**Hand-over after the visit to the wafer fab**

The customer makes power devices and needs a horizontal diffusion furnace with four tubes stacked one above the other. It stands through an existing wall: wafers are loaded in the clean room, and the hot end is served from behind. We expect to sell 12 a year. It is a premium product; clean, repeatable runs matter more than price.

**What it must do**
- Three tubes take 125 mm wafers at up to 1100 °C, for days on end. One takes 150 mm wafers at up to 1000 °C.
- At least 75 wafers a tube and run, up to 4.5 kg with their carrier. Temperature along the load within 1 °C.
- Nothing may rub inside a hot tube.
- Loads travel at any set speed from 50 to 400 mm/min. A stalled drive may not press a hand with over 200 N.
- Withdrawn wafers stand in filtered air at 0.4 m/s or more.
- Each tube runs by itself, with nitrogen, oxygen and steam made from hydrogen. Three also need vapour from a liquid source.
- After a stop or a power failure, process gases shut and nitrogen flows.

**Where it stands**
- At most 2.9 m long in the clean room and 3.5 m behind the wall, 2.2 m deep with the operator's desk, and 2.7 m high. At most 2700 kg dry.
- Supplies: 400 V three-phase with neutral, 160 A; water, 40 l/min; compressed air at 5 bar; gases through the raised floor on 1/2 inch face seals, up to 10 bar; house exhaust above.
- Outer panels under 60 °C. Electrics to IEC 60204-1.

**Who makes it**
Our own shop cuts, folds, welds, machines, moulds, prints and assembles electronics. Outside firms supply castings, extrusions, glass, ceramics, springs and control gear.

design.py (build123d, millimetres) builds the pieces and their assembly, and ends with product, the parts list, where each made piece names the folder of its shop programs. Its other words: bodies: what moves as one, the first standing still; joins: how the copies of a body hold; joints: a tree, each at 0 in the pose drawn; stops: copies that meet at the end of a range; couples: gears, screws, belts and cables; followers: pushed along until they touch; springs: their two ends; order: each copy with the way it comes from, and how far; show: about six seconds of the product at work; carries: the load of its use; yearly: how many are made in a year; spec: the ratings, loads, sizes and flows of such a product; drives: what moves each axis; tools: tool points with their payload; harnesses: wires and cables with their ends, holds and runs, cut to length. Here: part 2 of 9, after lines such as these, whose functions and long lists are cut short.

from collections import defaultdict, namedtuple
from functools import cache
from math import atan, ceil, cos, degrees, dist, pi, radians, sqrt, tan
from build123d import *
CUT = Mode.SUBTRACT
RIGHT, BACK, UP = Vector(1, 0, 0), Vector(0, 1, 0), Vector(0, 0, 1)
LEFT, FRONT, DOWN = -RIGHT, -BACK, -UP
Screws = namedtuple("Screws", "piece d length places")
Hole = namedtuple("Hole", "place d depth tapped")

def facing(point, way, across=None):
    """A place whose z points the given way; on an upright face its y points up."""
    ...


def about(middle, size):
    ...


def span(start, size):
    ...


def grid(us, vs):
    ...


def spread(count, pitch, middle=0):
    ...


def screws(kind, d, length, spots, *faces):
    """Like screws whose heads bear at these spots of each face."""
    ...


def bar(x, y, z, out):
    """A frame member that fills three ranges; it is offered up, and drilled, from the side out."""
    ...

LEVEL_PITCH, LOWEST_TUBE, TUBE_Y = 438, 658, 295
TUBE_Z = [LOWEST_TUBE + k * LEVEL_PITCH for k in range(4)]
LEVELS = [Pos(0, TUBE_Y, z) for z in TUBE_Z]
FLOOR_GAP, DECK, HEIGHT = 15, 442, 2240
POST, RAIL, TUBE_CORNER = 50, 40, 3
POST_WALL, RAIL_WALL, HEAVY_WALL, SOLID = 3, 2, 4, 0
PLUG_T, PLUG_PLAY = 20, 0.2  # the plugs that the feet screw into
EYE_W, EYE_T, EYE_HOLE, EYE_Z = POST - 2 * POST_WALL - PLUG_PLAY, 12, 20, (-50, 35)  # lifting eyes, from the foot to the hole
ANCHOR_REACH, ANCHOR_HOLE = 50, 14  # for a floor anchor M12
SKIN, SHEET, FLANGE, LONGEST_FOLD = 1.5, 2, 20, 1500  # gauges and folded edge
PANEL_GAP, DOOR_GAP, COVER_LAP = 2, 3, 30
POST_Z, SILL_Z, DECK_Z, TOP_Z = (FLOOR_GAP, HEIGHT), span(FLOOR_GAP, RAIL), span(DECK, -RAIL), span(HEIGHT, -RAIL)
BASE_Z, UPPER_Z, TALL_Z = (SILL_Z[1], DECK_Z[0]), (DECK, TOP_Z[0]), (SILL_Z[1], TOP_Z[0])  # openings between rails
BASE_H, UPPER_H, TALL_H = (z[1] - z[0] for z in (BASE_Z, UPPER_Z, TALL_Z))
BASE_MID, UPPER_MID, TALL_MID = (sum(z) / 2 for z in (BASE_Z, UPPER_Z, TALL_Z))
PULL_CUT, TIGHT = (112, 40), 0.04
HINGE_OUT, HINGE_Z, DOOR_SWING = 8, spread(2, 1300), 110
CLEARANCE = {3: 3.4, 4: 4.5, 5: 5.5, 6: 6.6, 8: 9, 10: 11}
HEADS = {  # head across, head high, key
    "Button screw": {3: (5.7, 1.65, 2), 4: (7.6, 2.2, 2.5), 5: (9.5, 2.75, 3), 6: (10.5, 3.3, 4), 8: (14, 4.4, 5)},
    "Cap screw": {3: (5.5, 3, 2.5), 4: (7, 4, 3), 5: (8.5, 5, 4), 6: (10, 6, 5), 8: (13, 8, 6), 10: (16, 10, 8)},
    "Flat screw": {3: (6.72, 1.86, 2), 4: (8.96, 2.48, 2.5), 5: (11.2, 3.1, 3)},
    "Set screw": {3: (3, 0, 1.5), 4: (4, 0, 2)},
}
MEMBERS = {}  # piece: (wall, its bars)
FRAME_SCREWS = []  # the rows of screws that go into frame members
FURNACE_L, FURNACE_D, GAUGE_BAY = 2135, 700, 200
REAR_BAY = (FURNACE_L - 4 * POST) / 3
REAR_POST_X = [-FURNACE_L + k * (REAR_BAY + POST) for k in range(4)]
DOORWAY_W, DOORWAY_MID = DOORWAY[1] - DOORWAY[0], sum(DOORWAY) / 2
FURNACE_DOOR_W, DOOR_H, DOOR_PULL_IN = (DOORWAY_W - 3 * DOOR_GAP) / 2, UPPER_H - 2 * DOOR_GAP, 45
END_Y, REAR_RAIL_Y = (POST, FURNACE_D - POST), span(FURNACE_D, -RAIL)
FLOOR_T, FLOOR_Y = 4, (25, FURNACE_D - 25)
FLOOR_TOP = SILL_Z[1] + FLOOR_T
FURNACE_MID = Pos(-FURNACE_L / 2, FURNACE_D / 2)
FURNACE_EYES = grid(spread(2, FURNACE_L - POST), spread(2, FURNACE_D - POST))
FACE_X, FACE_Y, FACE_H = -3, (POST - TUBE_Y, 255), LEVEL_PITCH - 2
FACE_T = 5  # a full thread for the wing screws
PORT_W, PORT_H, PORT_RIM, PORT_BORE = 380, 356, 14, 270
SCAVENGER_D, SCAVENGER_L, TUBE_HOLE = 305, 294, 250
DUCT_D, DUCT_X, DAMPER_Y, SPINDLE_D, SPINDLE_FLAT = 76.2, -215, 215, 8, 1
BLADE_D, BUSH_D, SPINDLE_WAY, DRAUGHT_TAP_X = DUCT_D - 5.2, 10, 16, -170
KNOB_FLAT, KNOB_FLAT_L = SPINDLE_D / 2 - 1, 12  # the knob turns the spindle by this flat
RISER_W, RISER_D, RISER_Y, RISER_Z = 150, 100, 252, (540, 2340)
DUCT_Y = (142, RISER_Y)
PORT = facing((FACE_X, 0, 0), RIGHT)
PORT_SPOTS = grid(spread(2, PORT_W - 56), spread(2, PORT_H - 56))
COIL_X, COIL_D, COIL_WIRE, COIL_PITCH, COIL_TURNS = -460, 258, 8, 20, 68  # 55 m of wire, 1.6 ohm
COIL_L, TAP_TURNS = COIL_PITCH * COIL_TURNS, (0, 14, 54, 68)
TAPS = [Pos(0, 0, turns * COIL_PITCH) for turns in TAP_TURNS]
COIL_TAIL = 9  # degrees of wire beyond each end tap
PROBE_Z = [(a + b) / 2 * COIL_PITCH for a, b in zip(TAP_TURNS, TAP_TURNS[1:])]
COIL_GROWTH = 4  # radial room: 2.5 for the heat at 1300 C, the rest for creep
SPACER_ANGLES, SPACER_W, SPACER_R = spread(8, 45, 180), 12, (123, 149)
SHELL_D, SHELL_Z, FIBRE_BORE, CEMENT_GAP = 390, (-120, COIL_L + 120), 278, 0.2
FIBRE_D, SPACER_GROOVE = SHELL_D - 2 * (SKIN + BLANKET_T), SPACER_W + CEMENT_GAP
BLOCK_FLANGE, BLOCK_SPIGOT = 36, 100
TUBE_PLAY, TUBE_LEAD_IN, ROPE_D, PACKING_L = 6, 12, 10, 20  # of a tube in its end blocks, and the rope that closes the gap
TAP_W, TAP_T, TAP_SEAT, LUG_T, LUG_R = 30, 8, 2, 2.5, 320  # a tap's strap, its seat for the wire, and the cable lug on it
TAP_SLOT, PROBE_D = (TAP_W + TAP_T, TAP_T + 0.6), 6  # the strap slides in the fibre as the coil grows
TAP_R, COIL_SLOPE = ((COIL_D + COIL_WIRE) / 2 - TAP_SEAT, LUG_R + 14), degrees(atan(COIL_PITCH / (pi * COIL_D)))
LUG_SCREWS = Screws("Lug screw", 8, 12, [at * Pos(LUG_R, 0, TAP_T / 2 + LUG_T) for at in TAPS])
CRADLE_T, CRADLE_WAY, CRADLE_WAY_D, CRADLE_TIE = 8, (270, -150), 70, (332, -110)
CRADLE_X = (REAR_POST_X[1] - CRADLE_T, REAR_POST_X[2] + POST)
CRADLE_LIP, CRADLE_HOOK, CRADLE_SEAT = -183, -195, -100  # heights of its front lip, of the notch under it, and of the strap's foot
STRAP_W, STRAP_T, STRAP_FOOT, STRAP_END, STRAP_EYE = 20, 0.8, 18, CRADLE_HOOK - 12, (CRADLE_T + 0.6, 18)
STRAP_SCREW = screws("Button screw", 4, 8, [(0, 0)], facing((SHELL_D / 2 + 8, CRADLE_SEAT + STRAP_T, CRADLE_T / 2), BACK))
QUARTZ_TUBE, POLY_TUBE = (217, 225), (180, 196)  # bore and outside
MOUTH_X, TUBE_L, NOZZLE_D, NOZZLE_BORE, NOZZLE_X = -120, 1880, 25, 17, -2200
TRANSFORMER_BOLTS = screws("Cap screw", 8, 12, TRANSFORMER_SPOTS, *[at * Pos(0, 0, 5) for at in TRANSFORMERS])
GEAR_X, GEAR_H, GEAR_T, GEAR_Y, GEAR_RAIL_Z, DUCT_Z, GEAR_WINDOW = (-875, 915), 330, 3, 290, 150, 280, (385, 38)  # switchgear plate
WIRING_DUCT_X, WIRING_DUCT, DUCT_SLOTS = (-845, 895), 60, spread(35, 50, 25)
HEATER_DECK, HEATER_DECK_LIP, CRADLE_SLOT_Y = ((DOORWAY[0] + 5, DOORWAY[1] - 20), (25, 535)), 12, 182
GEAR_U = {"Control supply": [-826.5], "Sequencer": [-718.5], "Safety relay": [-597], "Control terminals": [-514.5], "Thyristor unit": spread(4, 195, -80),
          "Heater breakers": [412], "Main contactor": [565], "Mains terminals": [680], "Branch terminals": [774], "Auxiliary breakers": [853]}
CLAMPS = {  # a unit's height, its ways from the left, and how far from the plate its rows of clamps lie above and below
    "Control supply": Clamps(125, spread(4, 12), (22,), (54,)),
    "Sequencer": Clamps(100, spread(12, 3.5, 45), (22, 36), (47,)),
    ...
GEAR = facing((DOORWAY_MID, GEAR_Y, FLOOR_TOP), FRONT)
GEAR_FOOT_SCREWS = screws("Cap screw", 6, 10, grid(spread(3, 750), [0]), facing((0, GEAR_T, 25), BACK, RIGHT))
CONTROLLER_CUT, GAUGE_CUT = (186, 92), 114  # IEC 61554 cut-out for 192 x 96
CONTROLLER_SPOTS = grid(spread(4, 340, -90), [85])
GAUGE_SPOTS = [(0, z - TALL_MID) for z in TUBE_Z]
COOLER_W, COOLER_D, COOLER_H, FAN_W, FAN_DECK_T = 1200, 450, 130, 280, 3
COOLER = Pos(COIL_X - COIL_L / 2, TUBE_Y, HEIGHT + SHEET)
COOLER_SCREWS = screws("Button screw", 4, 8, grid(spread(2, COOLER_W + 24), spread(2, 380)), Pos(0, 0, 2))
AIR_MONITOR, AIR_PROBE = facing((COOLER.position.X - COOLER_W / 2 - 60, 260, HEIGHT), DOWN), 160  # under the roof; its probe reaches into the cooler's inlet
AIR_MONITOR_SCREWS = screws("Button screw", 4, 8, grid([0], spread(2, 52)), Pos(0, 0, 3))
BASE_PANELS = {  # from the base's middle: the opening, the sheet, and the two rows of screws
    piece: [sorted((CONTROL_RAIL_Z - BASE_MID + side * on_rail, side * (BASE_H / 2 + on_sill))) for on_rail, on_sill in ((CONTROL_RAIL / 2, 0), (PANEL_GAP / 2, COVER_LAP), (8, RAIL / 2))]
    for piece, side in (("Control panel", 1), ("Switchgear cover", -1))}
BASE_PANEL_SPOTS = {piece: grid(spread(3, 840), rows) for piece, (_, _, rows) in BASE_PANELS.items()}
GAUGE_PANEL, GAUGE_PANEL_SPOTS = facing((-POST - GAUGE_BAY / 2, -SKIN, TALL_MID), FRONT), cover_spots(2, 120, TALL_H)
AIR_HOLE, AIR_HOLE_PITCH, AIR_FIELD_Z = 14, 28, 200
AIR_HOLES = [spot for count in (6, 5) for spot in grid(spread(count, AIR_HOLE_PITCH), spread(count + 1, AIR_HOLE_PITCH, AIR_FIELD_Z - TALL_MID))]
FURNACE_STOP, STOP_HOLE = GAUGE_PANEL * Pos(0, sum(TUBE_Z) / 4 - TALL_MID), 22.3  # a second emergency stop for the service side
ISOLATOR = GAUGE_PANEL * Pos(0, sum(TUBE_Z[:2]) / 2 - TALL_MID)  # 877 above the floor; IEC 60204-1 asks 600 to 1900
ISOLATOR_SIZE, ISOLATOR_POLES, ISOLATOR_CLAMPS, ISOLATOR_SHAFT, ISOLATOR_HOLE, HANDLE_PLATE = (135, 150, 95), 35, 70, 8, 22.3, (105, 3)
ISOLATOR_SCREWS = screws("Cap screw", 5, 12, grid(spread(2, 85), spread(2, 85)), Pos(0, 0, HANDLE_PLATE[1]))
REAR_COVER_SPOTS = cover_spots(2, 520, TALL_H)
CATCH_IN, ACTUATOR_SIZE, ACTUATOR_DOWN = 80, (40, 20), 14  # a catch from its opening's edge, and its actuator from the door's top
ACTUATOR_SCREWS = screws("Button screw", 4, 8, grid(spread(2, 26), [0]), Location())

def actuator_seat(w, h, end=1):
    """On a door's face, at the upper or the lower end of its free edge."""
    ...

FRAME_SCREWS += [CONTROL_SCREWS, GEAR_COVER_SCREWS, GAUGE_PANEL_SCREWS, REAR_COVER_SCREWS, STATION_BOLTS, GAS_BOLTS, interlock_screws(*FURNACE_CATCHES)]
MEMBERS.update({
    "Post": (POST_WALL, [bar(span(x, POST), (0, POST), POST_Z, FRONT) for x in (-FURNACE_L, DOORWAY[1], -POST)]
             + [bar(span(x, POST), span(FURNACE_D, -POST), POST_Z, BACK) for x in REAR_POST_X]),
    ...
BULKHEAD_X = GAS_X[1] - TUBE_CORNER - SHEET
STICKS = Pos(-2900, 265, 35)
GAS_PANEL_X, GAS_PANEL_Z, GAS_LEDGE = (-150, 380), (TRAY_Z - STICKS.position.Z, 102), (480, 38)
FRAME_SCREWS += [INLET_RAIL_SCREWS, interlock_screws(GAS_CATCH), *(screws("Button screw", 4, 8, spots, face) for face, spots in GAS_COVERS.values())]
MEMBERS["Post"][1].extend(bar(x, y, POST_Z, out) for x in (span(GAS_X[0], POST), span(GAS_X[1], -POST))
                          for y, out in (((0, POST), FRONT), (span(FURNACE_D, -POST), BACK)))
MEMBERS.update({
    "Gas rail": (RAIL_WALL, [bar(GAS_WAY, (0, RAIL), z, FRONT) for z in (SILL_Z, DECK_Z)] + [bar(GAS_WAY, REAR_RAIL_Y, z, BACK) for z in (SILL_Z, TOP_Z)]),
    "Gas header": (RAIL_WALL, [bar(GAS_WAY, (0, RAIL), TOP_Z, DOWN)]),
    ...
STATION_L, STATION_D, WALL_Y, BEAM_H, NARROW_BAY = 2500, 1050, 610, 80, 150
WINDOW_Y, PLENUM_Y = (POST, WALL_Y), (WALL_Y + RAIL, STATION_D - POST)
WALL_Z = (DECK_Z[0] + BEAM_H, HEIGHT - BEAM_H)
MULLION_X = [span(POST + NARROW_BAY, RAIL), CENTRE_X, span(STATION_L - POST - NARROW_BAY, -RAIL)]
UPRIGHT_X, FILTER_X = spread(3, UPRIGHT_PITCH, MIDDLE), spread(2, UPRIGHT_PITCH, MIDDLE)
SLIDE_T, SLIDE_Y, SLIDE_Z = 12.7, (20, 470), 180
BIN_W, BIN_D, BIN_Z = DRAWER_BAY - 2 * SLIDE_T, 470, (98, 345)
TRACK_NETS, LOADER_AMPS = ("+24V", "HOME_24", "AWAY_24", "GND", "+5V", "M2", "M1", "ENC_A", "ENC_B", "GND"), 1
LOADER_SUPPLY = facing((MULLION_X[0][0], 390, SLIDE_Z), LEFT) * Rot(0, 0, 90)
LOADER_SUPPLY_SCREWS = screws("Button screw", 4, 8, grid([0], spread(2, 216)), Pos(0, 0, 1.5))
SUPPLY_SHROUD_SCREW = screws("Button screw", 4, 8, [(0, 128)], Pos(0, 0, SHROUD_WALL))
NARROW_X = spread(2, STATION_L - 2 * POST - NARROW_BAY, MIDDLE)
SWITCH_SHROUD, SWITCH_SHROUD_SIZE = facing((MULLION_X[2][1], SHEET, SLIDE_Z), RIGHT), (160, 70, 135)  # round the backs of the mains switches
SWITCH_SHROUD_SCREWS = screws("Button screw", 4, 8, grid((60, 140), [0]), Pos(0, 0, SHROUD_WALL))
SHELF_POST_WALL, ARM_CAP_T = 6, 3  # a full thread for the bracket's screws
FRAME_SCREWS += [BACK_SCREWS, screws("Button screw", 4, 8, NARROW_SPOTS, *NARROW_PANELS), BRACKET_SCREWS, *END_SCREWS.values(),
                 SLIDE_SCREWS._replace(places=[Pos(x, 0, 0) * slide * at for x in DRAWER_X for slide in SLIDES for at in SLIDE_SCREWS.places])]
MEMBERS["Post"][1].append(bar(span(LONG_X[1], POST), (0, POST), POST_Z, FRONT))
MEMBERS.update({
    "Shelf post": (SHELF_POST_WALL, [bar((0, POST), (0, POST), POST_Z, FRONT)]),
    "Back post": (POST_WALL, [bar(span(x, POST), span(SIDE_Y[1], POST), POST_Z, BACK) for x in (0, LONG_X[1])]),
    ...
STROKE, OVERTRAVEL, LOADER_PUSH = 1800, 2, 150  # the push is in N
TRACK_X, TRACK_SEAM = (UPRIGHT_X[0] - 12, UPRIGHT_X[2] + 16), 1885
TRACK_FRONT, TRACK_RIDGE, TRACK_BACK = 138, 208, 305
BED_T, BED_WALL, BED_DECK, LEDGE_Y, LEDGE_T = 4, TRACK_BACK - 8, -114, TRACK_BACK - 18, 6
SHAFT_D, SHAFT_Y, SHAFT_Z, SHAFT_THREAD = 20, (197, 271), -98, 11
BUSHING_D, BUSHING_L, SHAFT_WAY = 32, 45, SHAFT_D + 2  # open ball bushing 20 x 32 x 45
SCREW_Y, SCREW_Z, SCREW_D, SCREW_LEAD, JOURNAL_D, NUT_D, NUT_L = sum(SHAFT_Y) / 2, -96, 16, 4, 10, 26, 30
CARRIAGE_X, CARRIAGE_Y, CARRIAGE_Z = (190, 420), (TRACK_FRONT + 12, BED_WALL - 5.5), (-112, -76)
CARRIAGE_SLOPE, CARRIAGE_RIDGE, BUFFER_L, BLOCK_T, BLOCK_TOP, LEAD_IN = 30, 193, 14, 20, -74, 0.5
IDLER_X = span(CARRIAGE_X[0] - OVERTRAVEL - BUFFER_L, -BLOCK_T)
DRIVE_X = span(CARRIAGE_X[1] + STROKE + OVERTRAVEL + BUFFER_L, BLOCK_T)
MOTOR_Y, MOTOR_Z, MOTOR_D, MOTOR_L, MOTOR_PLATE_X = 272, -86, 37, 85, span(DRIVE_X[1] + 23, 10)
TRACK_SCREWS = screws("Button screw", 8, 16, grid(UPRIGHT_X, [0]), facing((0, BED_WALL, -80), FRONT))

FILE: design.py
BUSHING_SCREWS = screws("Set screw", 4, 6, grid((CARRIAGE_X[0] + BUSHING_L / 2, CARRIAGE_X[1] - BUSHING_L / 2), SHAFT_Y), Pos(0, 0, CARRIAGE_Z[1] - 1))
MOTOR_SCREWS = screws("Cap screw", 3, 16, grid(spread(2, 28), [0]), Pos(0, 0, 10))

# Arm, alignment and head
ARM_X, ARM_Y, ARM_Z = (200, 410), (-128, 176), (-126, -116)
ARM_SCREWS = screws("Cap screw", 6, 20, grid(spread(3, 85, sum(ARM_X) / 2), [164]), Pos(0, 0, ARM_Z[0] + 20))
TABLE_X, TABLE_W, TABLE_Z = (205, 405), 200, span(ARM_Z[1], 15)
KNOB_X, KNOB_Z, KNOB_NECK, KNOB_REACH = (245, 345), sum(TABLE_Z) / 2, 6, 18
KNOB_BAR_X, KNOB_BAR_Y = (KNOB_X[0] - 20, KNOB_X[1] + 20), span(ARM_Y[0] + 2, 10)
LOCK_SCREWS = screws("Cap screw", 10, 25, grid([384], spread(2, 158)), Pos(0, 0, TABLE_Z[1]))
WHEEL_SPOTS = [(225, -27), (225, 27), (385, 0)]
WHEEL_THREAD, WHEEL_PITCH, WHEEL_ENGAGED, WHEEL_RANGE = 12, 1.25, 14, 3  # in the clamp
WHEEL_REACH, WHEEL_NECK, WHEEL_SEAT, WHEEL_BALL, TOMMY_D, TOMMY_Z = WHEEL_ENGAGED + WHEEL_RANGE + 0.5, 7, 12, 11.8, 4, 13.5
WHEEL_BALL_Z = TABLE_Z[0] + WHEEL_BALL / 2
HEAD_Z, HEAD_D, HEAD_X, CONE_L, CONE_SKIRT, CONE_TIP = -20, 145, (145, 412), 88, 10, 16
HEAD = facing((0, 0, HEAD_Z), RIGHT)
DISC_D, DISC_X, HUB_D, HUB_X, NECK_D, NECK_BORE = 296, (2.5, 5.5), 125, 42, 100, 84
NECK_ROOT, NECK_RIB, NECK_RIB_X, NECK_PILOT, HEAD_BORE = 92, 7, spread(6, 13, (HUB_X + HEAD_X[0]) / 2), 2, 66
FLANGE_X, NECK_X, SHELL_GAP = span(HEAD_X[0], 12), (HUB_X - NECK_PILOT, HEAD_X[0] + NECK_PILOT), 60
SHANK, SHANK_WALL, SHANK_X = 44, 5, (-700, 395)
FIRED_PLAY = 1.2  # fired carbide strays by 1%
CLAMP_X, CLAMP_W, CLAMP_Z, CLAMP_CAP_X = (FLANGE_X[1], 400), 80, (-65, -4), (185, 395)
EAR_X, EAR_W, EAR_Z, EAR_FILLET = span(CLAMP_X[0], 15), 130, (HEAD_Z - 14, CLAMP_Z[1]), 10.5
CLAMP_SCREWS = screws("Cap screw", 6, 30, grid((200, 365), spread(2, 62)), Pos(0, 0, HEAD_Z + SHANK / 2 + 10))
EAR_SCREWS = screws("Cap screw", 6, 25, grid(spread(2, 114), [0]), HEAD * Pos(0, 0, CLAMP_X[0] + 15))
SHELL_SCREWS = [screws("Button screw", 4, 8, [(0, 0)], Rot(0, 0, angle) * facing((HEAD_D / 2, 0, sum(FLANGE_X) / 2), RIGHT)) for angle in (45, 135)]
PURGE_PORT, PURGE_ELBOW, HOSE_HORN = (0, -112), (20, 22), ((170, ARM_X[0]), (152, 162))  # the horn takes the purge hose's chain along
PURGE_THREAD, LANCE_D, LANCE_WALL, LANCE_BEND, LANCE_SOCKET, LANCE_Z = 8, 5, 1, 15, 8, -66  # the lance leads the purge through the quartz door
LANCE_WAY = [(DISC_X[1] + LANCE_SOCKET, *PURGE_PORT), (-30, *PURGE_PORT), (-76, 0, LANCE_Z), (MOUTH_X - 25, 0, LANCE_Z)]
CHAIN_SIZE, CHAIN_R, CHAIN_BEND = (8, 10), 20, (140, 168)  # it lies on its side in the bed's trough
CHAIN_X = (HOSE_HORN[0][0] + 3, HOSE_HORN[0][0] + STROKE / 2)  # moving and fixed end
CHAIN_PEG = (CHAIN_X[1] - 5, CHAIN_BEND[1] + CHAIN_R)

# Tube door, paddle and boat
DOOR_D, DOOR_T, DOOR_TRAVEL, ROD_D, ROD_Y, ROD_END = 240, 8, 6, 12, spread(2, 90), 30
ROD_WAIST_X, ROD_WAIST, ROD_PLAY, ROD_TIP = 20, 10, 0.4, (2.5, 1.5)  # a soft screw tip lies in the waist
DOOR_WAY, DOOR_WAY_CORNER = SHANK + 1.5, 4  # round the paddle
SPRING_X, SPRING_D, SPRING_WIRE, SPRING_COILS, SPRING_FREE = (MOUTH_X + DOOR_T, DISC_X[0]), 15.5, 1.1, 30, 160
ROD_SCREWS = [Screws("Rod screw", 4, 8, [facing((ROD_WAIST_X, y + way.Y * (ROD_WAIST / 2 + 8), 0), way)]) for y, way in zip(ROD_Y, (FRONT, BACK))]
TROUGH_X, TROUGH_R, TROUGH_WALL, TROUGH_W, TROUGH_TOP = (-1560, -800), 74, 5, 114, -52
BOAT_X, BOAT_SLOTS, SLOT_PITCH, SLOT_W, SLOT_DEPTH, LOT = COIL_X - COIL_L / 2, 100, 4.76, 0.9, 3, 50
BOAT_L, BOAT_WALL, BOAT_GAP = BOAT_SLOTS * SLOT_PITCH + 24, 3.5, 3  # gas passes through the gap under the wafers
BOAT_RIB, BOAT_ANGLES, BOAT_RUNNERS = 6, spread(3, 42), spread(2, 60)
WAFERS = {125: (0.625, 42.5, 4), 150: (0.675, 57.5, 16)}  # thickness, flat, and centre above the tube's axis


def foot_screws(x):
    """Their heads lie in the bed's hollow, against its deck."""
    spots = [(sum(x) / 2, -y) for y in ((254, 286) if x == MOTOR_PLATE_X else spread(2, 40, SCREW_Y))]
    return screws("Cap screw", 5, 12, spots, facing((0, 0, BED_DECK - BED_T), DOWN))


FOOT_SCREWS, HEAD_WAY = [foot_screws(x) for x in (IDLER_X, DRIVE_X, MOTOR_PLATE_X)], 10


# Ionizers
IONIZER_X, IONIZER_SIZE, IONIZER_Z = 2211, (100, 150, 163), -39
IONIZER_KEYS, IONIZER_LEADS = spread(3, 36, 66), (40, 105)
IONIZER_INLET, IONIZER_FUSE = (100, 120), (55, 40)
IONIZER_BAR_X, IONIZER_BAR_Y, IONIZER_BAR = ((300, TRACK_SEAM - 15), (TRACK_SEAM + 15, 2200)), 270, (20, 18)
EMITTER_X, EMITTER_L = spread(19, 100, 1250), 10
IONIZER = Pos(IONIZER_X, TRACK_FRONT, IONIZER_Z)
IONIZER_SCREWS = screws("Button screw", 4, 8, grid([IONIZER_SIZE[0] + 11], (30, 110)), Pos(0, 0, 1.5))

FRAME_SCREWS.append(TRACK_SCREWS._replace(places=[level * at for level in LEVELS for at in TRACK_SCREWS.places]))
MEMBERS["Track spacer"] = (SOLID, [bar(about(x, 25), (TUBE_Y + TRACK_BACK, WALL_Y), WALL_Z, FRONT) for x in UPRIGHT_X])


# ---- Sizes: cable ways
GROMMET_HOLE, BUSHING_HOLE = 25, 32
FAN_WAY = (REAR_POST_X[2] + 12, END_Y[1] - 18)  # through the roof and down a rear post
MAINS_WAY, MAINS_HOLE = Pos(DOORWAY_MID + GEAR_U["Mains terminals"][0] + CLAMPS["Mains terminals"].ways[2], GEAR_Y - 80, FLOOR_TOP), 50.5
GAUGE_PANEL_EARTH, SWITCH_PANEL_EARTH = facing((GAUGE_PANEL.position.X - 40, 0, 345), BACK), facing((NARROW_X[1], SKIN, 205), BACK)
FURNACE_EARTH, STUD_SEAT = MAINS_WAY * Pos(60, -35), 6
TRUNK_WAY, GUARD_WAY = (facing((BULKHEAD_X, y, z), LEFT) for y, z in ((150, 130), (100, 2160)))  # through the gas bulkhead
TRUNK_HOLE, TRAY_WAY = 40, (STICKS.position.X + GAS_PANEL_X[1] - 15, STICKS.position.Y)
AIR_INLET = Pos(TRAY_WAY[0], TUBE_Y + TRAY_WAY[1] + 42, HEIGHT + SHEET)
BLOWER_WAY = facing((2322, PLENUM_Y[0], 95), FRONT)
JOINT_WAY = facing((TUBE_CORNER + SKIN, GEAR_Y - WIRING_DUCT / 2, FLOOR_TOP + DUCT_Z - 10), RIGHT)  # between station and furnace
DESK_SPOT = (1.5 * AIR_HOLE_PITCH, AIR_FIELD_Z - TALL_MID)
DESK_WAY = GAUGE_PANEL * Pos(*DESK_SPOT)
TERMINALS, EARTH_STUD = (facing((MULLION_X[2][1], y, SLIDE_Z), RIGHT) for y in (510, 375))
TRACK_PITCH = 3.5  # of the terminals for the tracks
TRACK_TERMINALS, TRACK_WAYS = facing((sum(MULLION_X[2]) / 2, WALL_Y, 300), FRONT) * Rot(0, 0, 90), len(TRACK_NETS) * TRACK_PITCH
TERMINAL_SCREWS, TRACK_TERMINAL_SCREWS = (screws("Button screw", 4, 8, grid(spread(2, pitch), [0]), Pos(0, 0, 2)) for pitch in (150, 164))
LANE_X, LANE_PITCH, LANE_SHIFT = 2418.5, 11.2, 26  # the tracks' bundles in the deck's notch, and their step round the purge meters
DRAWER_BIGHT, TIE_SPAN = 290, 12
TRUNK_TIE, LOOM_TIE, POD_TIES = (-135, BIN_D - 18), (135, BIN_D - 42), grid(spread(2, 320), [185])  # on a drawer's floor
TRUNK_Z, LOOM_Z = (310, 265), 222  # lanes on the wall behind the drawers
PURGE_INLET, MANIFOLD_CUT = Pos(UPRIGHT_X[2], PLENUM_Y[0] + 40, HEIGHT + SKIN), (44, 16)
FRAME_SCREWS += [row._replace(places=[face * at for at in row.places])
                 for row, face in ((TERMINAL_SCREWS, TERMINALS), (TRACK_TERMINAL_SCREWS, TRACK_TERMINALS), (LOADER_SUPPLY_SCREWS, LOADER_SUPPLY),
                                   (SUPPLY_SHROUD_SCREW, LOADER_SUPPLY), (SWITCH_SHROUD_SCREWS, SWITCH_SHROUD))]


# ---- Features that many pieces share

def block(x, y, z, mode=Mode.ADD):
    with Locations((min(x), min(y), min(z))):
        Box(*(abs(b - a) for a, b in (x, y, z)), align=Align.MIN, mode=mode)


def slab(w, h, z, spots=((0, 0),), mode=Mode.ADD, corner=0):
    """Rectangles about the spots, over the range z."""
    if corner:
        with BuildSketch(Plane.XY.offset(min(z))) as outline:
            with Locations(*spots):
                RectangleRounded(w, h, corner)
        extrude(outline.sketch, abs(z[1] - z[0]), dir=UP, mode=mode)
    else:
        with Locations(*[(u, v, sum(z) / 2) for u, v in spots]):
            Box(w, h, abs(z[1] - z[0]), mode=mode)


def grating(size, t, opening, spots):
    """A plate with a rectangular opening at each spot."""
    extrude(Face(Wire.make_rect(*size), [Pos(*spot) * Wire.make_rect(*opening) for spot in spots]), t, dir=UP)


def disc(d, z, spots=((0, 0),), mode=Mode.ADD):
    """Circles about the spots, over the range z."""
    with Locations(*[(u, v, sum(z) / 2) for u, v in spots]):
        Cylinder(d / 2, abs(z[1] - z[0]), mode=mode)


def rod(start, way, d, length, mode=Mode.ADD):
    with Locations(facing(start, way) * Pos(0, 0, length / 2)):
        Cylinder(d / 2, length, mode=mode)


def hexagon(flats, z, at=Location(), mode=Mode.ADD):
    with BuildSketch(Plane(at).offset(z[0])) as outline:
        RegularPolygon(flats / 2, 6, major_radius=False)
    extrude(outline.sketch, z[1] - z[0], mode=mode)


def polygon(*points):
    with BuildSketch() as outline:
        with BuildLine():
            Polyline(*points, close=True)
        make_face()
    return outline.sketch


def rounded(*corners):
    """A polygon of corners (u, v) or (u, v, radius)."""
    with BuildSketch() as outline:
        add(polygon(*[corner[:2] for corner in corners]))
        for u, v, radius in (corner for corner in corners if len(corner) == 3):
            fillet(outline.vertices().sort_by_distance((u, v, 0))[0], radius)
    return outline.sketch


def turned(*profile, mode=Mode.ADD):
    """A profile of (radius, z) revolved about z."""
    revolve(Plane.XZ * polygon(*profile), Axis.Z, mode=mode)


def prism(outline, axis, reach, mode=Mode.ADD):
    """An outline in (y, z), (x, z) or (x, y), drawn along the axis "x", "y" or "z" over a range."""
    plane, way = {"x": (Plane.YZ, RIGHT), "y": (Plane.XZ, BACK), "z": (Plane.XY, UP)}[axis]
    extrude(Pos(way * min(reach)) * (plane * outline), abs(reach[1] - reach[0]), dir=way, mode=mode)


def folded(t, *points, radius=None):
    """The section of a folded sheet whose metal lies left of the line; the inside radius is t unless given."""
    radius, line = radius or t, [Vector(p) for p in points]
    lefts = [UP.cross(b - a).normalized() for a, b in zip(line, line[1:])]
    other = [p + (m + n) * (t / (1 + m.dot(n))) for p, m, n in zip(line, lefts[:1] + lefts, lefts + lefts[-1:])]
    outside = [m.cross(n).Z > 0 for m, n in zip(lefts, lefts[1:])]
    with BuildSketch() as section:
        with BuildLine():
            FilletPolyline(*line, radius=[radius + t * out for out in outside])
            FilletPolyline(*other, radius=[radius + t * (not out) for out in outside])
            Line(line[0], other[0])
            Line(line[-1], other[-1])
        make_face()
    return section.sketch


def channel(w, t, depth):
    return folded(t, (w / 2, -depth), (w / 2, 0), (-w / 2, 0), (-w / 2, -depth))


def side_flanges(w, t, depth, reach):
    # An edge longer than LONGEST_FOLD is notched and folded in two lengths
    start, end, middle = *reach, sum(reach) / 2
    for length in [reach] if end - start <= LONGEST_FOLD else [(start, middle - 3), (middle + 3, end)]:
        prism(channel(w, t, depth), "y", length)


def pan(w, h, t, depth):
    """A sheet with its face on z = 0 and four edges folded back, relieved at the corners."""
    prism(channel(h, t, depth), "x", about(0, w - 6 * t))
    side_flanges(w, t, depth, about(0, h - 6 * t))


def cover(opening_w, opening_h, spots):
    """A panel that laps the rails above and below an opening, its upright edges folded in between the posts."""
    w = opening_w - 2 * PANEL_GAP
    slab(w - 6 * SKIN, opening_h + 2 * COVER_LAP, (-SKIN, 0))
    side_flanges(w, SKIN, FLANGE, about(0, opening_h - 10))
    disc(CLEARANCE[4], (-SKIN, 0), spots, CUT)


def drill(places, d, depth):
    with Locations(*[at * Pos(0, 0, -depth / 2) for at in places]):
        Cylinder(d / 2, depth, mode=CUT)


def clear(row):
    """Clearance holes for a row of screws, countersunk for flat heads."""
    drill(row.places, CLEARANCE[row.d], row.length)
    if row.piece.startswith("Flat"):
        r = HEADS["Flat screw"][row.d][0] / 2
        with Locations(*[at * Pos(0, 0, -(r - 1) / 2) for at in row.places]):
            Cone(1, r, r - 1, mode=CUT)


def tap(row):
    drill(row.places, row.d, row.length + row.d / 2)


def bore_seat(mouth, out, d, depth):
    """A bore with a lead-in at its mouth."""
    rod(mouth, -out, d, depth, CUT)
    with Locations(facing(mouth, out) * Pos(0, 0, -LEAD_IN / 2)):
        Cone(d / 2, d / 2 + LEAD_IN, LEAD_IN, mode=CUT)


def snap_in(cut, depth, t, rim=2, high=2):
    """Bezel, body and two ramped catches of a unit that snaps into a cut-out in a panel t thick."""
    w, h = cut
    slab(w + 2 * rim, h + 2 * rim, (0, high))
    slab(w - 0.2, h - 0.2, (-depth, 0))
    prism(polygon((-w / 2 - 0.5, -t), (-w / 2 + 0.2, -t - 4), (w / 2 - 0.2, -t - 4), (w / 2 + 0.5, -t)), "y", about(0, min(h / 2, 20)))


def tie_slots(places):
    """Two slots for a tie round a bundle that runs along x."""
    with Locations(*[at * Pos(0, v) for at in places for v in spread(2, TIE_SPAN)]):
        Box(6, 2.5, 3 * SHEET, mode=CUT)


def pipe(points, d, wall, radius):
    """A tube bent through the points."""
    with BuildLine() as path:
        FilletPolyline(*points, radius=radius)
    with BuildSketch(Plane(points[0], z_dir=Vector(points[1]) - Vector(points[0]))) as section:
        Circle(d / 2)
        Circle(d / 2 - wall, mode=CUT)
    sweep(section.sketch, path.wire())


def bar_shape(one):
    """A frame member's place, and its width toward out, its other width and its length."""
    size = Vector(*(b - a for a, b in one.ranges))
    along = max((RIGHT, BACK, UP), key=size.dot)
    start = Vector(*(sum(r) / 2 for r in one.ranges)) - along * (size.dot(along) / 2)
    return facing(start, along, one.out), [abs(size.dot(way)) for way in (one.out, along.cross(one.out), along)]


def passes(one, point):
    return all(a - 0.01 < p < b + 0.01 for (a, b), p in zip(one.ranges, point))


def member_holes(piece):
    """A frame member is tapped where a screw ends in it, and opened for the key where a head lies in it."""
    wall, bars = MEMBERS[piece]
    holes = []
    for one in bars:
        place, (w, _, _) = bar_shape(one)
        for row in FRAME_SCREWS:
            for at in row.places:
                head, middle, tip = (passes(one, (at * Pos(0, 0, z)).position) for z in (1, -row.length / 2, -row.length))
                if head:
                    holes += [Hole(place.inverse() * at, CLEARANCE[row.d], wall, False), Hole(place.inverse() * at * Pos(0, 0, w), 2 * row.d, w / 2, False)]
                elif middle or tip:
                    holes.append(Hole(place.inverse() * at, row.d, row.length + 2, True))
    lines = {(round(hole.place.position.Y), round(hole.place.position.Z), Plane(hole.place).z_dir.X > 0, hole.d): hole for hole in holes}
    return list(lines.values())


def member(piece):
    """A sawn length of box section or flat bar."""
    wall, bars = MEMBERS[piece]
    w, h, length = bar_shape(bars[0])[1]
    with BuildPart() as part:
        slab(w, h, (0, length), corner=TUBE_CORNER if wall else 0)
        if wall:
            slab(w - 2 * wall, h - 2 * wall, (0, length), mode=CUT, corner=max(TUBE_CORNER - wall, 0))
        for hole in member_holes(piece):
            drill([hole.place], hole.d, hole.depth)
    return part.part


def floor_sheet(x, y, z):
    """A level sheet about its own middle, notched round the posts that pass through it."""
    x0, y0, t = sum(x) / 2, sum(y) / 2, z[1] - z[0]
    slab(x[1] - x[0], y[1] - y[0], (0, t))
    for _, bars in MEMBERS.values():
        for bx, by, bz in (one.ranges for one in bars):
            if all(a[0] < b[1] and b[0] < a[1] for a, b in ((bx, x), (by, y), (bz, z))):
                slab(bx[1] - bx[0] + 1, by[1] - by[0] + 1, (0, t), [(sum(bx) / 2 - x0, sum(by) / 2 - y0)], CUT)


def plain_sheet(w, h, t):
    with BuildPart() as part:
        slab(w, h, (-t, 0))
    return part.part


def sleeve(outside, bore, length):
    with BuildPart() as part:
        disc(outside, (0, length))
        disc(bore, (0, length), mode=CUT)
    return part.part


def grommet(bore, hole, t=SHEET, lap=2):
    r, lip = hole / 2, hole / 2 + lap
    with BuildPart() as part:
        turned((bore / 2, -t - 2), (lip, -t - 2), (lip, -t), (r, -t), (r, 0), (lip, 0), (lip, 2), (bore / 2, 2))
    return part.part


def screw(kind, d, length):
    across, high, key = HEADS[kind][d]
    r, top = across / 2, 0 if kind == "Flat screw" else high
    head = {
        "Button screw": [(d / 2, 0), (r, 0), (r, 0.2 * high), (0.8 * r, 0.65 * high), (0.45 * r, high)],
        "Cap screw": [(d / 2, 0), (r, 0), (r, 0.9 * high), (0.9 * r, high)],
        "Flat screw": [(d / 2, -high), (r, 0)],
        "Set screw": [(d / 2, 0)],
    }[kind]
    with BuildPart() as part:
        turned((0, -length), (0.4 * d, -length), (d / 2, 0.1 * d - length), *head, (0, top))
        hexagon(key, (top - 0.55 * (high or d), top), mode=CUT)
    return part.part


# ---- Pieces: all cabinets

def foot_plug(wall):
    with BuildPart() as part:
        slab(POST - 2 * wall - PLUG_PLAY, POST - 2 * wall - PLUG_PLAY, (0, PLUG_T), corner=2)
        disc(16, (0, PLUG_T), mode=CUT)  # M16
    return part.part


@cache
def make_foot_plug():
    return foot_plug(POST_WALL)


@cache
def make_shelf_post_plug():
    return foot_plug(SHELF_POST_WALL)


@cache
def make_levelling_foot():
    with BuildPart() as part:
        turned((0, 0), (22, 0), (22, 4), (12, 7), (8, 7), (8, 60), (0, 60))
        hexagon(19, (7, 13))
    return part.part


@cache
def make_anchor_foot():
    """Its pad has a lug that is anchored to the building's floor."""
    with BuildPart() as part:
        add(make_levelling_foot())
        slab(36, ANCHOR_REACH + 18, (0, 4), [(0, (ANCHOR_REACH + 18) / 2)], corner=12)
        disc(ANCHOR_HOLE, (0, 4), [(0, ANCHOR_REACH)], CUT)
    return part.part


@cache
def make_lifting_eye():
    """Stands in the top of a corner post, welded to two of its walls."""
    with BuildPart() as part:
        block(about(0, EYE_W), EYE_Z, about(0, EYE_T))
        disc(EYE_W, about(0, EYE_T), [(0, EYE_Z[1])])
        disc(EYE_HOLE, about(0, EYE_T), [(0, EYE_Z[1])], CUT)
    return part.part


@cache
def make_recessed_pull():
    with BuildPart() as part:
        snap_in(PULL_CUT, 14, SKIN, rim=3)
        slab(PULL_CUT[0] - 8, PULL_CUT[1] - 16, (-12, 2), [(0, -4)], CUT, corner=3)
        slab(PULL_CUT[0] - 8, PULL_CUT[1] - 6, (-12, -1), mode=CUT)
    return part.part


@cache
def make_hinge_pin_leaf():
    with BuildPart() as part:
        disc(8, (-40, 40))
        for z in ((-40, -20), (20, 40)):
            disc(14, z)
            block((-28, -3), (HINGE_OUT - 4, HINGE_OUT), z)
            with Locations(Rot(0, 0, -DOOR_SWING) * Pos(10, HINGE_OUT - 3, sum(z) / 2)):
                Box(14, 6, 20)  # the stop
    return part.part


@cache
def make_hinge_door_leaf():
    with BuildPart() as part:
        disc(14, (-19.95, 19.95))
        block((3, 28), (HINGE_OUT - 4, HINGE_OUT), (-19.95, 19.95))
        disc(8.1, (-20, 20), mode=CUT)
    return part.part


@cache
def make_door_interlock():
    with BuildPart() as part:
        slab(70, RAIL - FLANGE, (-4, 0))
        slab(40, RAIL - FLANGE, (0, 22))
        disc(CLEARANCE[4], (-4, 0), grid(spread(2, 56), [0]), CUT)
    return part.part


@cache
def make_interlock_actuator():
    """Behind the door's skin: the coded target that the switch answers to, in the armature that its magnet holds."""
    with BuildPart() as part:
        slab(*ACTUATOR_SIZE, (-FLANGE, -SKIN), corner=2)
        tap(ACTUATOR_SCREWS)
    return part.part


def actuator_holes(w, h, ends=(1,)):
    drill([actuator_seat(w, h, end) * at for end in ends for at in ACTUATOR_SCREWS.places], CLEARANCE[ACTUATOR_SCREWS.d], SKIN)


# ---- Pieces: furnace cabinet

@cache
def make_post():
    return member("Post")


@cache
def make_furnace_sill():
    return member("Furnace sill")


@cache
def make_control_rail():
    return member("Control rail")


@cache
def make_furnace_header():
    return member("Furnace header")


@cache
def make_gauge_bay_rail():
    return member("Gauge bay rail")


@cache
def make_rear_bay_rail():
    return member("Rear bay rail")


@cache
def make_furnace_end_rail():
    return member("Furnace end rail")


@cache
def make_header_strip():
    return member("Header strip")


@cache
def make_furnace_floor():
    home = (FURNACE_MID * Pos(0, 0, SILL_Z[1])).inverse()
    with BuildPart() as part:
        floor_sheet((10 - FURNACE_L, -10), FLOOR_Y, (SILL_Z[1], FLOOR_TOP))
        drill([home * at for at in TRANSFORMER_BOLTS.places], 8, 12)
        drill([home * GEAR * at for at in GEAR_FOOT_SCREWS.places], 6, 10)
        drill([home * MAINS_WAY], MAINS_HOLE, FLOOR_T)
    return part.part

@cache
def make_furnace_roof():
    cooler = (FURNACE_MID * Pos(0, 0, HEIGHT)).inverse() * COOLER
    with BuildPart() as part:
        slab(FURNACE_L - 20, FURNACE_D - 20, (0, SHEET))
        slab(POST, EYE_T + 8, (0, SHEET), FURNACE_EYES, CUT)
        slab(COOLER_W - 40, COOLER_D - 40, (0, SHEET), [(cooler.position.X, cooler.position.Y)], CUT, corner=10)
        slab(RISER_W + 0.4, RISER_D + 0.4, (0, SHEET), [(DUCT_X + FURNACE_L / 2, TUBE_Y + RISER_Y + (RISER_D - FURNACE_D) / 2)], CUT, corner=4)
        drill([cooler * at for at in COOLER_SCREWS.places], COOLER_SCREWS.d, COOLER_SCREWS.length)
        drill([cooler * COOLER.inverse() * AIR_MONITOR * at for at in AIR_MONITOR_SCREWS.places], AIR_MONITOR_SCREWS.d, AIR_MONITOR_SCREWS.length)
        disc(GROMMET_HOLE, (0, SHEET), [(FAN_WAY[0] + FURNACE_L / 2, FAN_WAY[1] - FURNACE_D / 2)], CUT)
    return part.part


@cache
def make_furnace_end_sheet():
    """Closes the furnace's face below and behind the four scavengers."""
    y, z = TUBE_Y + FACE_Y[1], LOWEST_TUBE - FACE_H / 2
    with BuildPart() as part:
        prism(polygon((END_Y[0], TALL_Z[0]), (END_Y[1], TALL_Z[0]), (END_Y[1], TALL_Z[1]), (y, TALL_Z[1]), (y, z), (END_Y[0], z)), "z", (-SHEET, 0))
        drill([PORT.inverse() * JOINT_WAY], BUSHING_HOLE, 20)
    return part.part


@cache
def make_heater_cradle():
    """Reaches out from a rear post; its low front lip lets the heater be lifted out through the doors, and ends in a hook for the strap."""
    r = SHELL_D / 2
    back, under, barb = FURNACE_D - TUBE_Y - 25, -r - 28, CRADLE_HOOK - 4
    hook = [(-r - 13, CRADLE_LIP, 2), (-r - 13, barb, 2), (-r - 5, barb), (-r - 5, CRADLE_HOOK, 2), (5 - r, CRADLE_HOOK)]
    with BuildPart() as part:
        prism(rounded(*hook, (-75, under), (back, under), (back, -60), (r + 35, CRADLE_SEAT), (0, CRADLE_SEAT), (0, CRADLE_LIP)), "z", (0, CRADLE_T))
        disc(SHELL_D, (0, CRADLE_T), mode=CUT)
        disc(CRADLE_WAY_D, (0, CRADLE_T), [CRADLE_WAY], CUT)  # way for the heater's cables
        slab(54, 8, (0, CRADLE_T), [(CRADLE_WAY[0], CRADLE_WAY[1] - CRADLE_WAY_D / 2 - 12)], CUT, corner=3)  # for the glass tape that lashes them
        disc(8, (0, CRADLE_T), grid(spread(2, 22, CRADLE_TIE[0]), [CRADLE_TIE[1]]), CUT)  # for a tie round those of the heaters above
        tap(STRAP_SCREW)
    return part.part


@cache
def make_heater_deck():
    """A tray between heaters and switchgear: it keeps off heat, drips and hands. The base's cooling air rises behind it."""
    x, y = HEATER_DECK
    with BuildPart() as part:
        pan(x[1] - x[0], y[1] - y[0], SHEET, HEATER_DECK_LIP)
        for cradle in CRADLE_X:
            block(about(cradle + CRADLE_T / 2 - sum(x) / 2, CRADLE_T + 0.2), (sum(y) / 2 - CRADLE_SLOT_Y, sum(y) / 2 - y[1]), (-HEATER_DECK_LIP, 0), CUT)
    return part.part


@cache
def make_furnace_door():
    with BuildPart() as part:
        pan(FURNACE_DOOR_W, DOOR_H, SKIN, FLANGE)
        actuator_holes(FURNACE_DOOR_W, DOOR_H, (1, -1))  # it is hung either way up
        slab(*PULL_CUT[::-1], (-SKIN, 0), [(FURNACE_DOOR_W / 2 - DOOR_PULL_IN, 0)], CUT)
        slab(150, 6, (-SKIN, 0), grid(spread(4, 180), spread(3, 18, -780) + spread(3, 18, 780)), CUT)
    return part.part


def base_panel(piece):
    opening, sheet, _ = BASE_PANELS[piece]
    w = DOORWAY_W - 2 * PANEL_GAP
    block(about(0, w - 6 * SKIN), sheet, (-SKIN, 0))
    side_flanges(w, SKIN, FLANGE, (opening[0] + 5, opening[1] - 5))
    disc(CLEARANCE[4], (-SKIN, 0), BASE_PANEL_SPOTS[piece], CUT)


@cache
def make_control_panel():
    """Carries what is wired, and stays on for service."""
    with BuildPart() as part:
        base_panel("Control panel")
        slab(*CONTROLLER_CUT, (-SKIN, 0), CONTROLLER_SPOTS, CUT)
    return part.part


@cache
def make_switchgear_cover():
    """Nothing is wired to it: it comes off in front of the breakers, fuses and mains terminals."""
    with BuildPart() as part:
        base_panel("Switchgear cover")
        slab(150, 6, (-SKIN, 0), grid(spread(9, 180), spread(4, 18, -110)), CUT)
    return part.part


@cache
def make_gauge_panel():
    """Cooling air for the switchgear enters through its foot."""
    with BuildPart() as part:
        cover(GAUGE_BAY, TALL_H, GAUGE_PANEL_SPOTS)
        disc(GAUGE_CUT, (-SKIN, 0), GAUGE_SPOTS, CUT)
        disc(AIR_HOLE, (-SKIN, 0), [spot for spot in AIR_HOLES if dist(spot, DESK_SPOT) > GROMMET_HOLE], CUT)
        disc(GROMMET_HOLE, (-SKIN, 0), [DESK_SPOT], CUT)
        drill([GAUGE_PANEL.inverse() * FURNACE_STOP], STOP_HOLE, SKIN)
        drill([GAUGE_PANEL.inverse() * ISOLATOR], ISOLATOR_HOLE, SKIN)
        drill([GAUGE_PANEL.inverse() * ISOLATOR * at for at in ISOLATOR_SCREWS.places], CLEARANCE[ISOLATOR_SCREWS.d], ISOLATOR_SCREWS.length)
    return part.part


@cache
def make_furnace_rear_cover():
    with BuildPart() as part:
        cover(REAR_BAY, TALL_H, REAR_COVER_SPOTS)
        slab(150, 6, (-SKIN, 0), grid(spread(3, 180), spread(24, 12, BASE_MID - TALL_MID)), CUT)
    return part.part


# ---- Pieces: scavengers

@cache
def make_scavenger_face():
    with BuildPart() as part:
        block(FACE_Y, about(0, FACE_H), (-FACE_T, 0))
        disc(SCAVENGER_D - 10, (-FACE_T, 0), mode=CUT)
        disc(5, (-FACE_T, 0), PORT_SPOTS, CUT)  # M5
        disc(SPINDLE_WAY, (-FACE_T, 0), [(DAMPER_Y, 0)], CUT)
    return part.part


@cache
def make_scavenger_drum():
    with BuildPart() as part:
        disc(SCAVENGER_D, (-SCAVENGER_L, 0))
        disc(SCAVENGER_D - 2 * SKIN, (-SCAVENGER_L, 0), mode=CUT)
        rod((0, 0, DUCT_X - FACE_X + FACE_T), RIGHT, DUCT_D + 0.2, SCAVENGER_D, CUT)
        rod((0, 0, DRAUGHT_TAP_X - FACE_X + FACE_T), LEFT, 4, SCAVENGER_D, CUT)  # to the gauge
    return part.part


@cache
def make_scavenger_back():
    return sleeve(SCAVENGER_D + 8, TUBE_HOLE, SHEET)


@cache
def make_scavenger_duct():
    with BuildPart() as part:
        add(sleeve(DUCT_D, DUCT_D - 2 * SHEET, DUCT_Y[1] - DUCT_Y[0]))
        rod((0, 0, DAMPER_Y - DUCT_Y[0]), LEFT, BUSH_D, DUCT_D, CUT)  # H7
    return part.part


@cache
def make_damper_spindle():
    end = FACE_X - DUCT_X + 15
    with BuildPart() as part:
        disc(SPINDLE_D, (-30, end))
        chamfer(part.edges().filter_by(GeomType.CIRCLE), 0.5)
        block(about(0, SPINDLE_D), (SPINDLE_FLAT, SPINDLE_D), about(0, BLADE_D + 0.2), CUT)  # seat of the blade
        block(about(0, SPINDLE_D), (KNOB_FLAT, SPINDLE_D), span(end, -KNOB_FLAT_L), CUT)
    return part.part


@cache
def make_damper_blade():
    with BuildPart() as part:
        disc(BLADE_D, (0, SKIN))
    return part.part


@cache
def make_damper_bush():
    bore, seat, flange = (SPINDLE_D + 0.1) / 2, (BUSH_D + TIGHT) / 2, 7.5
    with BuildPart() as part:
        turned((bore, -SHEET), (seat - 0.2, -SHEET), (seat, 0.3 - SHEET), (seat, 0), (flange, 0), (flange, 3), (bore, 3))
    return part.part


@cache
def make_damper_grommet():
    return grommet(SPINDLE_D - 0.4, SPINDLE_WAY, FACE_T, lap=0.8)


@cache
def make_damper_knob():
    with BuildPart() as part:
        turned((0, 0), (13, 0), (13, 4), (8, 6), (7, 17), (0, 17))
        disc(SPINDLE_D - TIGHT, (0, 13), mode=CUT)
        block(about(0, SPINDLE_D), (KNOB_FLAT, SPINDLE_D / 2), span(13, 1 - KNOB_FLAT_L))
        block((5, 15), (-2, 2), (3, 15))
    return part.part


@cache
def make_exhaust_riser():
    with BuildPart() as part:
        slab(RISER_W, RISER_D, (0, RISER_Z[1] - RISER_Z[0]), corner=2 * SHEET)
        slab(RISER_W - 2 * SHEET, RISER_D - 2 * SHEET, (0, RISER_Z[1]), mode=CUT, corner=SHEET)
        for z in TUBE_Z:
            rod((0, 0, z - RISER_Z[0]), FRONT, DUCT_D - 2 * SHEET, RISER_D, CUT)
    return part.part


@cache
def make_riser_bottom():
    with BuildPart() as part:
        slab(RISER_W, RISER_D, (-SHEET, 0), corner=2 * SHEET)
    return part.part


@cache
def make_port_plate():
    with BuildPart() as part:
        pan(PORT_W, PORT_H, SKIN, PORT_RIM)
        disc(PORT_BORE, (-SKIN, 0), mode=CUT)
        disc(CLEARANCE[5], (-SKIN, 0), PORT_SPOTS, CUT)
    return part.part


@cache
def make_wing_screw():
    with BuildPart() as part:
        turned((0, -8), (2.5, -8), (2.5, 0), (5.5, 0), (4, 6), (0, 6))
        prism(polygon((-4, 1), (4, 1), (13, 7), (12, 12), (7, 12), (2, 5), (-2, 5), (-7, 12), (-12, 12), (-13, 7)), "x", (-1, 1))
    return part.part


@cache
def make_pressure_gauge():
    r = GAUGE_CUT / 2
    with BuildPart() as part:
        turned((0, -42), (r - 0.1, -42), (r - 0.1, -6), (r + 0.5, -SKIN), (r - 0.1, -SKIN), (r - 0.1, 0), (61, 0), (59, 12), (52, 12), (52, 8), (0, 8))
        slab(1.5, 55, (8, 9), [(0, 12)])
        with Locations((0, -15, 8)):
            with PolarLocations(52, 7, 55, 70, endpoint=True):
                Box(8, 1, 1, mode=CUT)
    return part.part


# ---- Pieces: heaters and tubes

def spacer_teeth(rows=(Location(),), mode=Mode.ADD):
    with Locations(*[at * Pos(sum(SPACER_R) / 2, 0, (k + 0.5) * COIL_PITCH) for at in rows for k in range(COIL_TURNS - 1)]):
        Box(SPACER_R[1] - SPACER_R[0], SPACER_W, COIL_PITCH - COIL_WIRE - 0.6, mode=mode)


def along_coil(angle):
    return Rot(0, 0, angle) * Pos(0, 0, COIL_PITCH * angle / 360)


@cache
def make_heater_coil():
    # One right-hand helix, drawn as the ring that it fills between its spacers, probes and taps
    with BuildPart() as part:
        disc(COIL_D + COIL_WIRE, about(COIL_L / 2, COIL_L + COIL_WIRE + COIL_PITCH * COIL_TAIL / 180))
        disc(COIL_D - COIL_WIRE, SHELL_Z, mode=CUT)
        for z in PROBE_Z:
            rod((0, 0, z), LEFT, 10, COIL_D, CUT)
        add([at * make_coil_tap() for at in TAPS], mode=CUT)
        spacer_teeth([along_coil(angle) for angle in SPACER_ANGLES], CUT)
    return part.part


@cache
def make_spacer_row():
    with BuildPart() as part:
        block(((COIL_D + COIL_WIRE) / 2 + COIL_GROWTH, SPACER_R[1]), about(0, SPACER_W), (-COIL_WIRE, COIL_L - COIL_PITCH + COIL_WIRE))
        spacer_teeth()
    return part.part


def tap_strap():
    with BuildPart() as part:
        block((COIL_D / 2, TAP_R[1]), about(0, TAP_W), about(0, TAP_T))
        disc(2 * TAP_R[0], about(0, TAP_T), mode=CUT)
        disc(8, about(0, TAP_T), [(LUG_R, 0)], CUT)  # M8
    return part.part


@cache
def make_coil_tap():
    """Its end is grooved to cup the wire that it is welded to. 125 of bare strap in the cooling air bring the lug down to about 130 C."""
    with BuildPart() as part:
        add(tap_strap())
        Torus(COIL_D / 2, COIL_WIRE / 2, rotation=(COIL_SLOPE, 0, 180), mode=CUT)
    return part.part


@cache
def make_lug_screw():
    """Its captive conical washer keeps the cable lug pressed through each heat."""
    with BuildPart() as part:
        with Locations((0, 0, 2)):
            add(screw("Cap screw", LUG_SCREWS.d, LUG_SCREWS.length + 2))
        disc(18, (0, 2))
    return part.part


@cache
def make_heater_insulation():
    with BuildPart() as part:
        disc(FIBRE_D, SHELL_Z)
        disc(FIBRE_BORE, SHELL_Z, mode=CUT)
        with Locations(*[Rot(0, 0, angle) * Pos(SPACER_R[1] - 10, 0, COIL_L / 2) for angle in SPACER_ANGLES]):
            Box(20, SPACER_GROOVE, SHELL_Z[1] - SHELL_Z[0], mode=CUT)
        with BuildSketch(Plane.YZ):
            with Locations(*[(0, at.position.Z) for at in TAPS]):
                SlotOverall(*TAP_SLOT)
        extrude(amount=SHELL_D, mode=CUT)
        for z in PROBE_Z:
            rod((0, 0, z), LEFT, PROBE_D + CEMENT_GAP, SHELL_D, CUT)
    return part.part


def heater_wrap(outside, bore):
    with BuildPart() as part:
        disc(outside, SHELL_Z)
        disc(bore, SHELL_Z, mode=CUT)
        for at in TAPS:
            rod(at.position, RIGHT, TAP_W + 20, SHELL_D, CUT)
        for z in PROBE_Z:
            rod((0, 0, z), LEFT, PROBE_D + 2, SHELL_D, CUT)
    return part.part


@cache
def make_heater_blanket():
    """Takes up 6 a side between the rigid fibre and the rolled shell."""
    return heater_wrap(SHELL_D - 2 * SKIN - CEMENT_GAP, FIBRE_D + CEMENT_GAP)


@cache
def make_heater_shell():
    return heater_wrap(SHELL_D, SHELL_D - 2 * SKIN)


@cache
def make_heater_strap():
    """Hooks under a cradle's lip and is screwed down behind. It keeps the heater in its cradles, where the shell can slide as it grows."""
    r, across = SHELL_D / 2, about(CRADLE_T / 2, STRAP_W)
    with BuildPart() as part:
        with BuildSketch() as band:
            Circle(r + STRAP_T)
            Circle(r, mode=CUT)
            Rectangle(2 * SHELL_D, SHELL_D, align=(Align.CENTER, Align.MAX), mode=CUT)
            with Locations((-r, 0)):
                Rectangle(STRAP_T, -STRAP_END, align=Align.MAX)
            add(folded(STRAP_T, (r, 0), (r, CRADLE_SEAT), (r + STRAP_FOOT, CRADLE_SEAT)))
        prism(band.sketch, "z", across)
        block(span(-r, -STRAP_T), span(CRADLE_HOOK, STRAP_EYE[1]), about(CRADLE_T / 2, STRAP_EYE[0]), CUT)
        clear(STRAP_SCREW)
    return part.part


def end_block_profile(tube):
    """With the seat of the rope collar at the outer end, and a lead-in at both."""
    seat, spigot, rim, floor = tube[1] / 2 + ROPE_D, (FIBRE_BORE - CEMENT_GAP) / 2, SHELL_D / 2 - SKIN, PACKING_L - BLOCK_FLANGE
    return [(seat, -BLOCK_FLANGE), (rim, -BLOCK_FLANGE), (rim, 0), (spigot, 0), (spigot, BLOCK_SPIGOT - 4), (spigot - 4, BLOCK_SPIGOT), (seat, BLOCK_SPIGOT),
            (seat - TUBE_LEAD_IN, BLOCK_SPIGOT - TUBE_LEAD_IN), (seat - TUBE_LEAD_IN, floor + TUBE_LEAD_IN), (seat, floor)]


def end_block(tube):
    """x is up: the bore lies high by half its play, so that the tube rests on the heater's axis."""
    with BuildPart() as part:
        turned(*end_block_profile(tube))
        disc(tube[1] + TUBE_PLAY, (-BLOCK_FLANGE, BLOCK_SPIGOT), [(TUBE_PLAY / 2, 0)], CUT)
    return part.part


@cache
def make_end_block_225():
    return end_block(QUARTZ_TUBE)


@cache
def make_end_block_196():
    return end_block(POLY_TUBE)


def tube_collar(tube):
    return sleeve(tube[1] + 2 * ROPE_D, tube[1], PACKING_L)  # the room that its two turns fill


@cache
def make_tube_collar_225():
    return tube_collar(QUARTZ_TUBE)


@cache
def make_tube_collar_196():
    return tube_collar(POLY_TUBE)


def on_ball(radius, off):
    """How far a sphere reaches one way, that far off its centre the other way."""
    return sqrt(radius ** 2 - off ** 2)
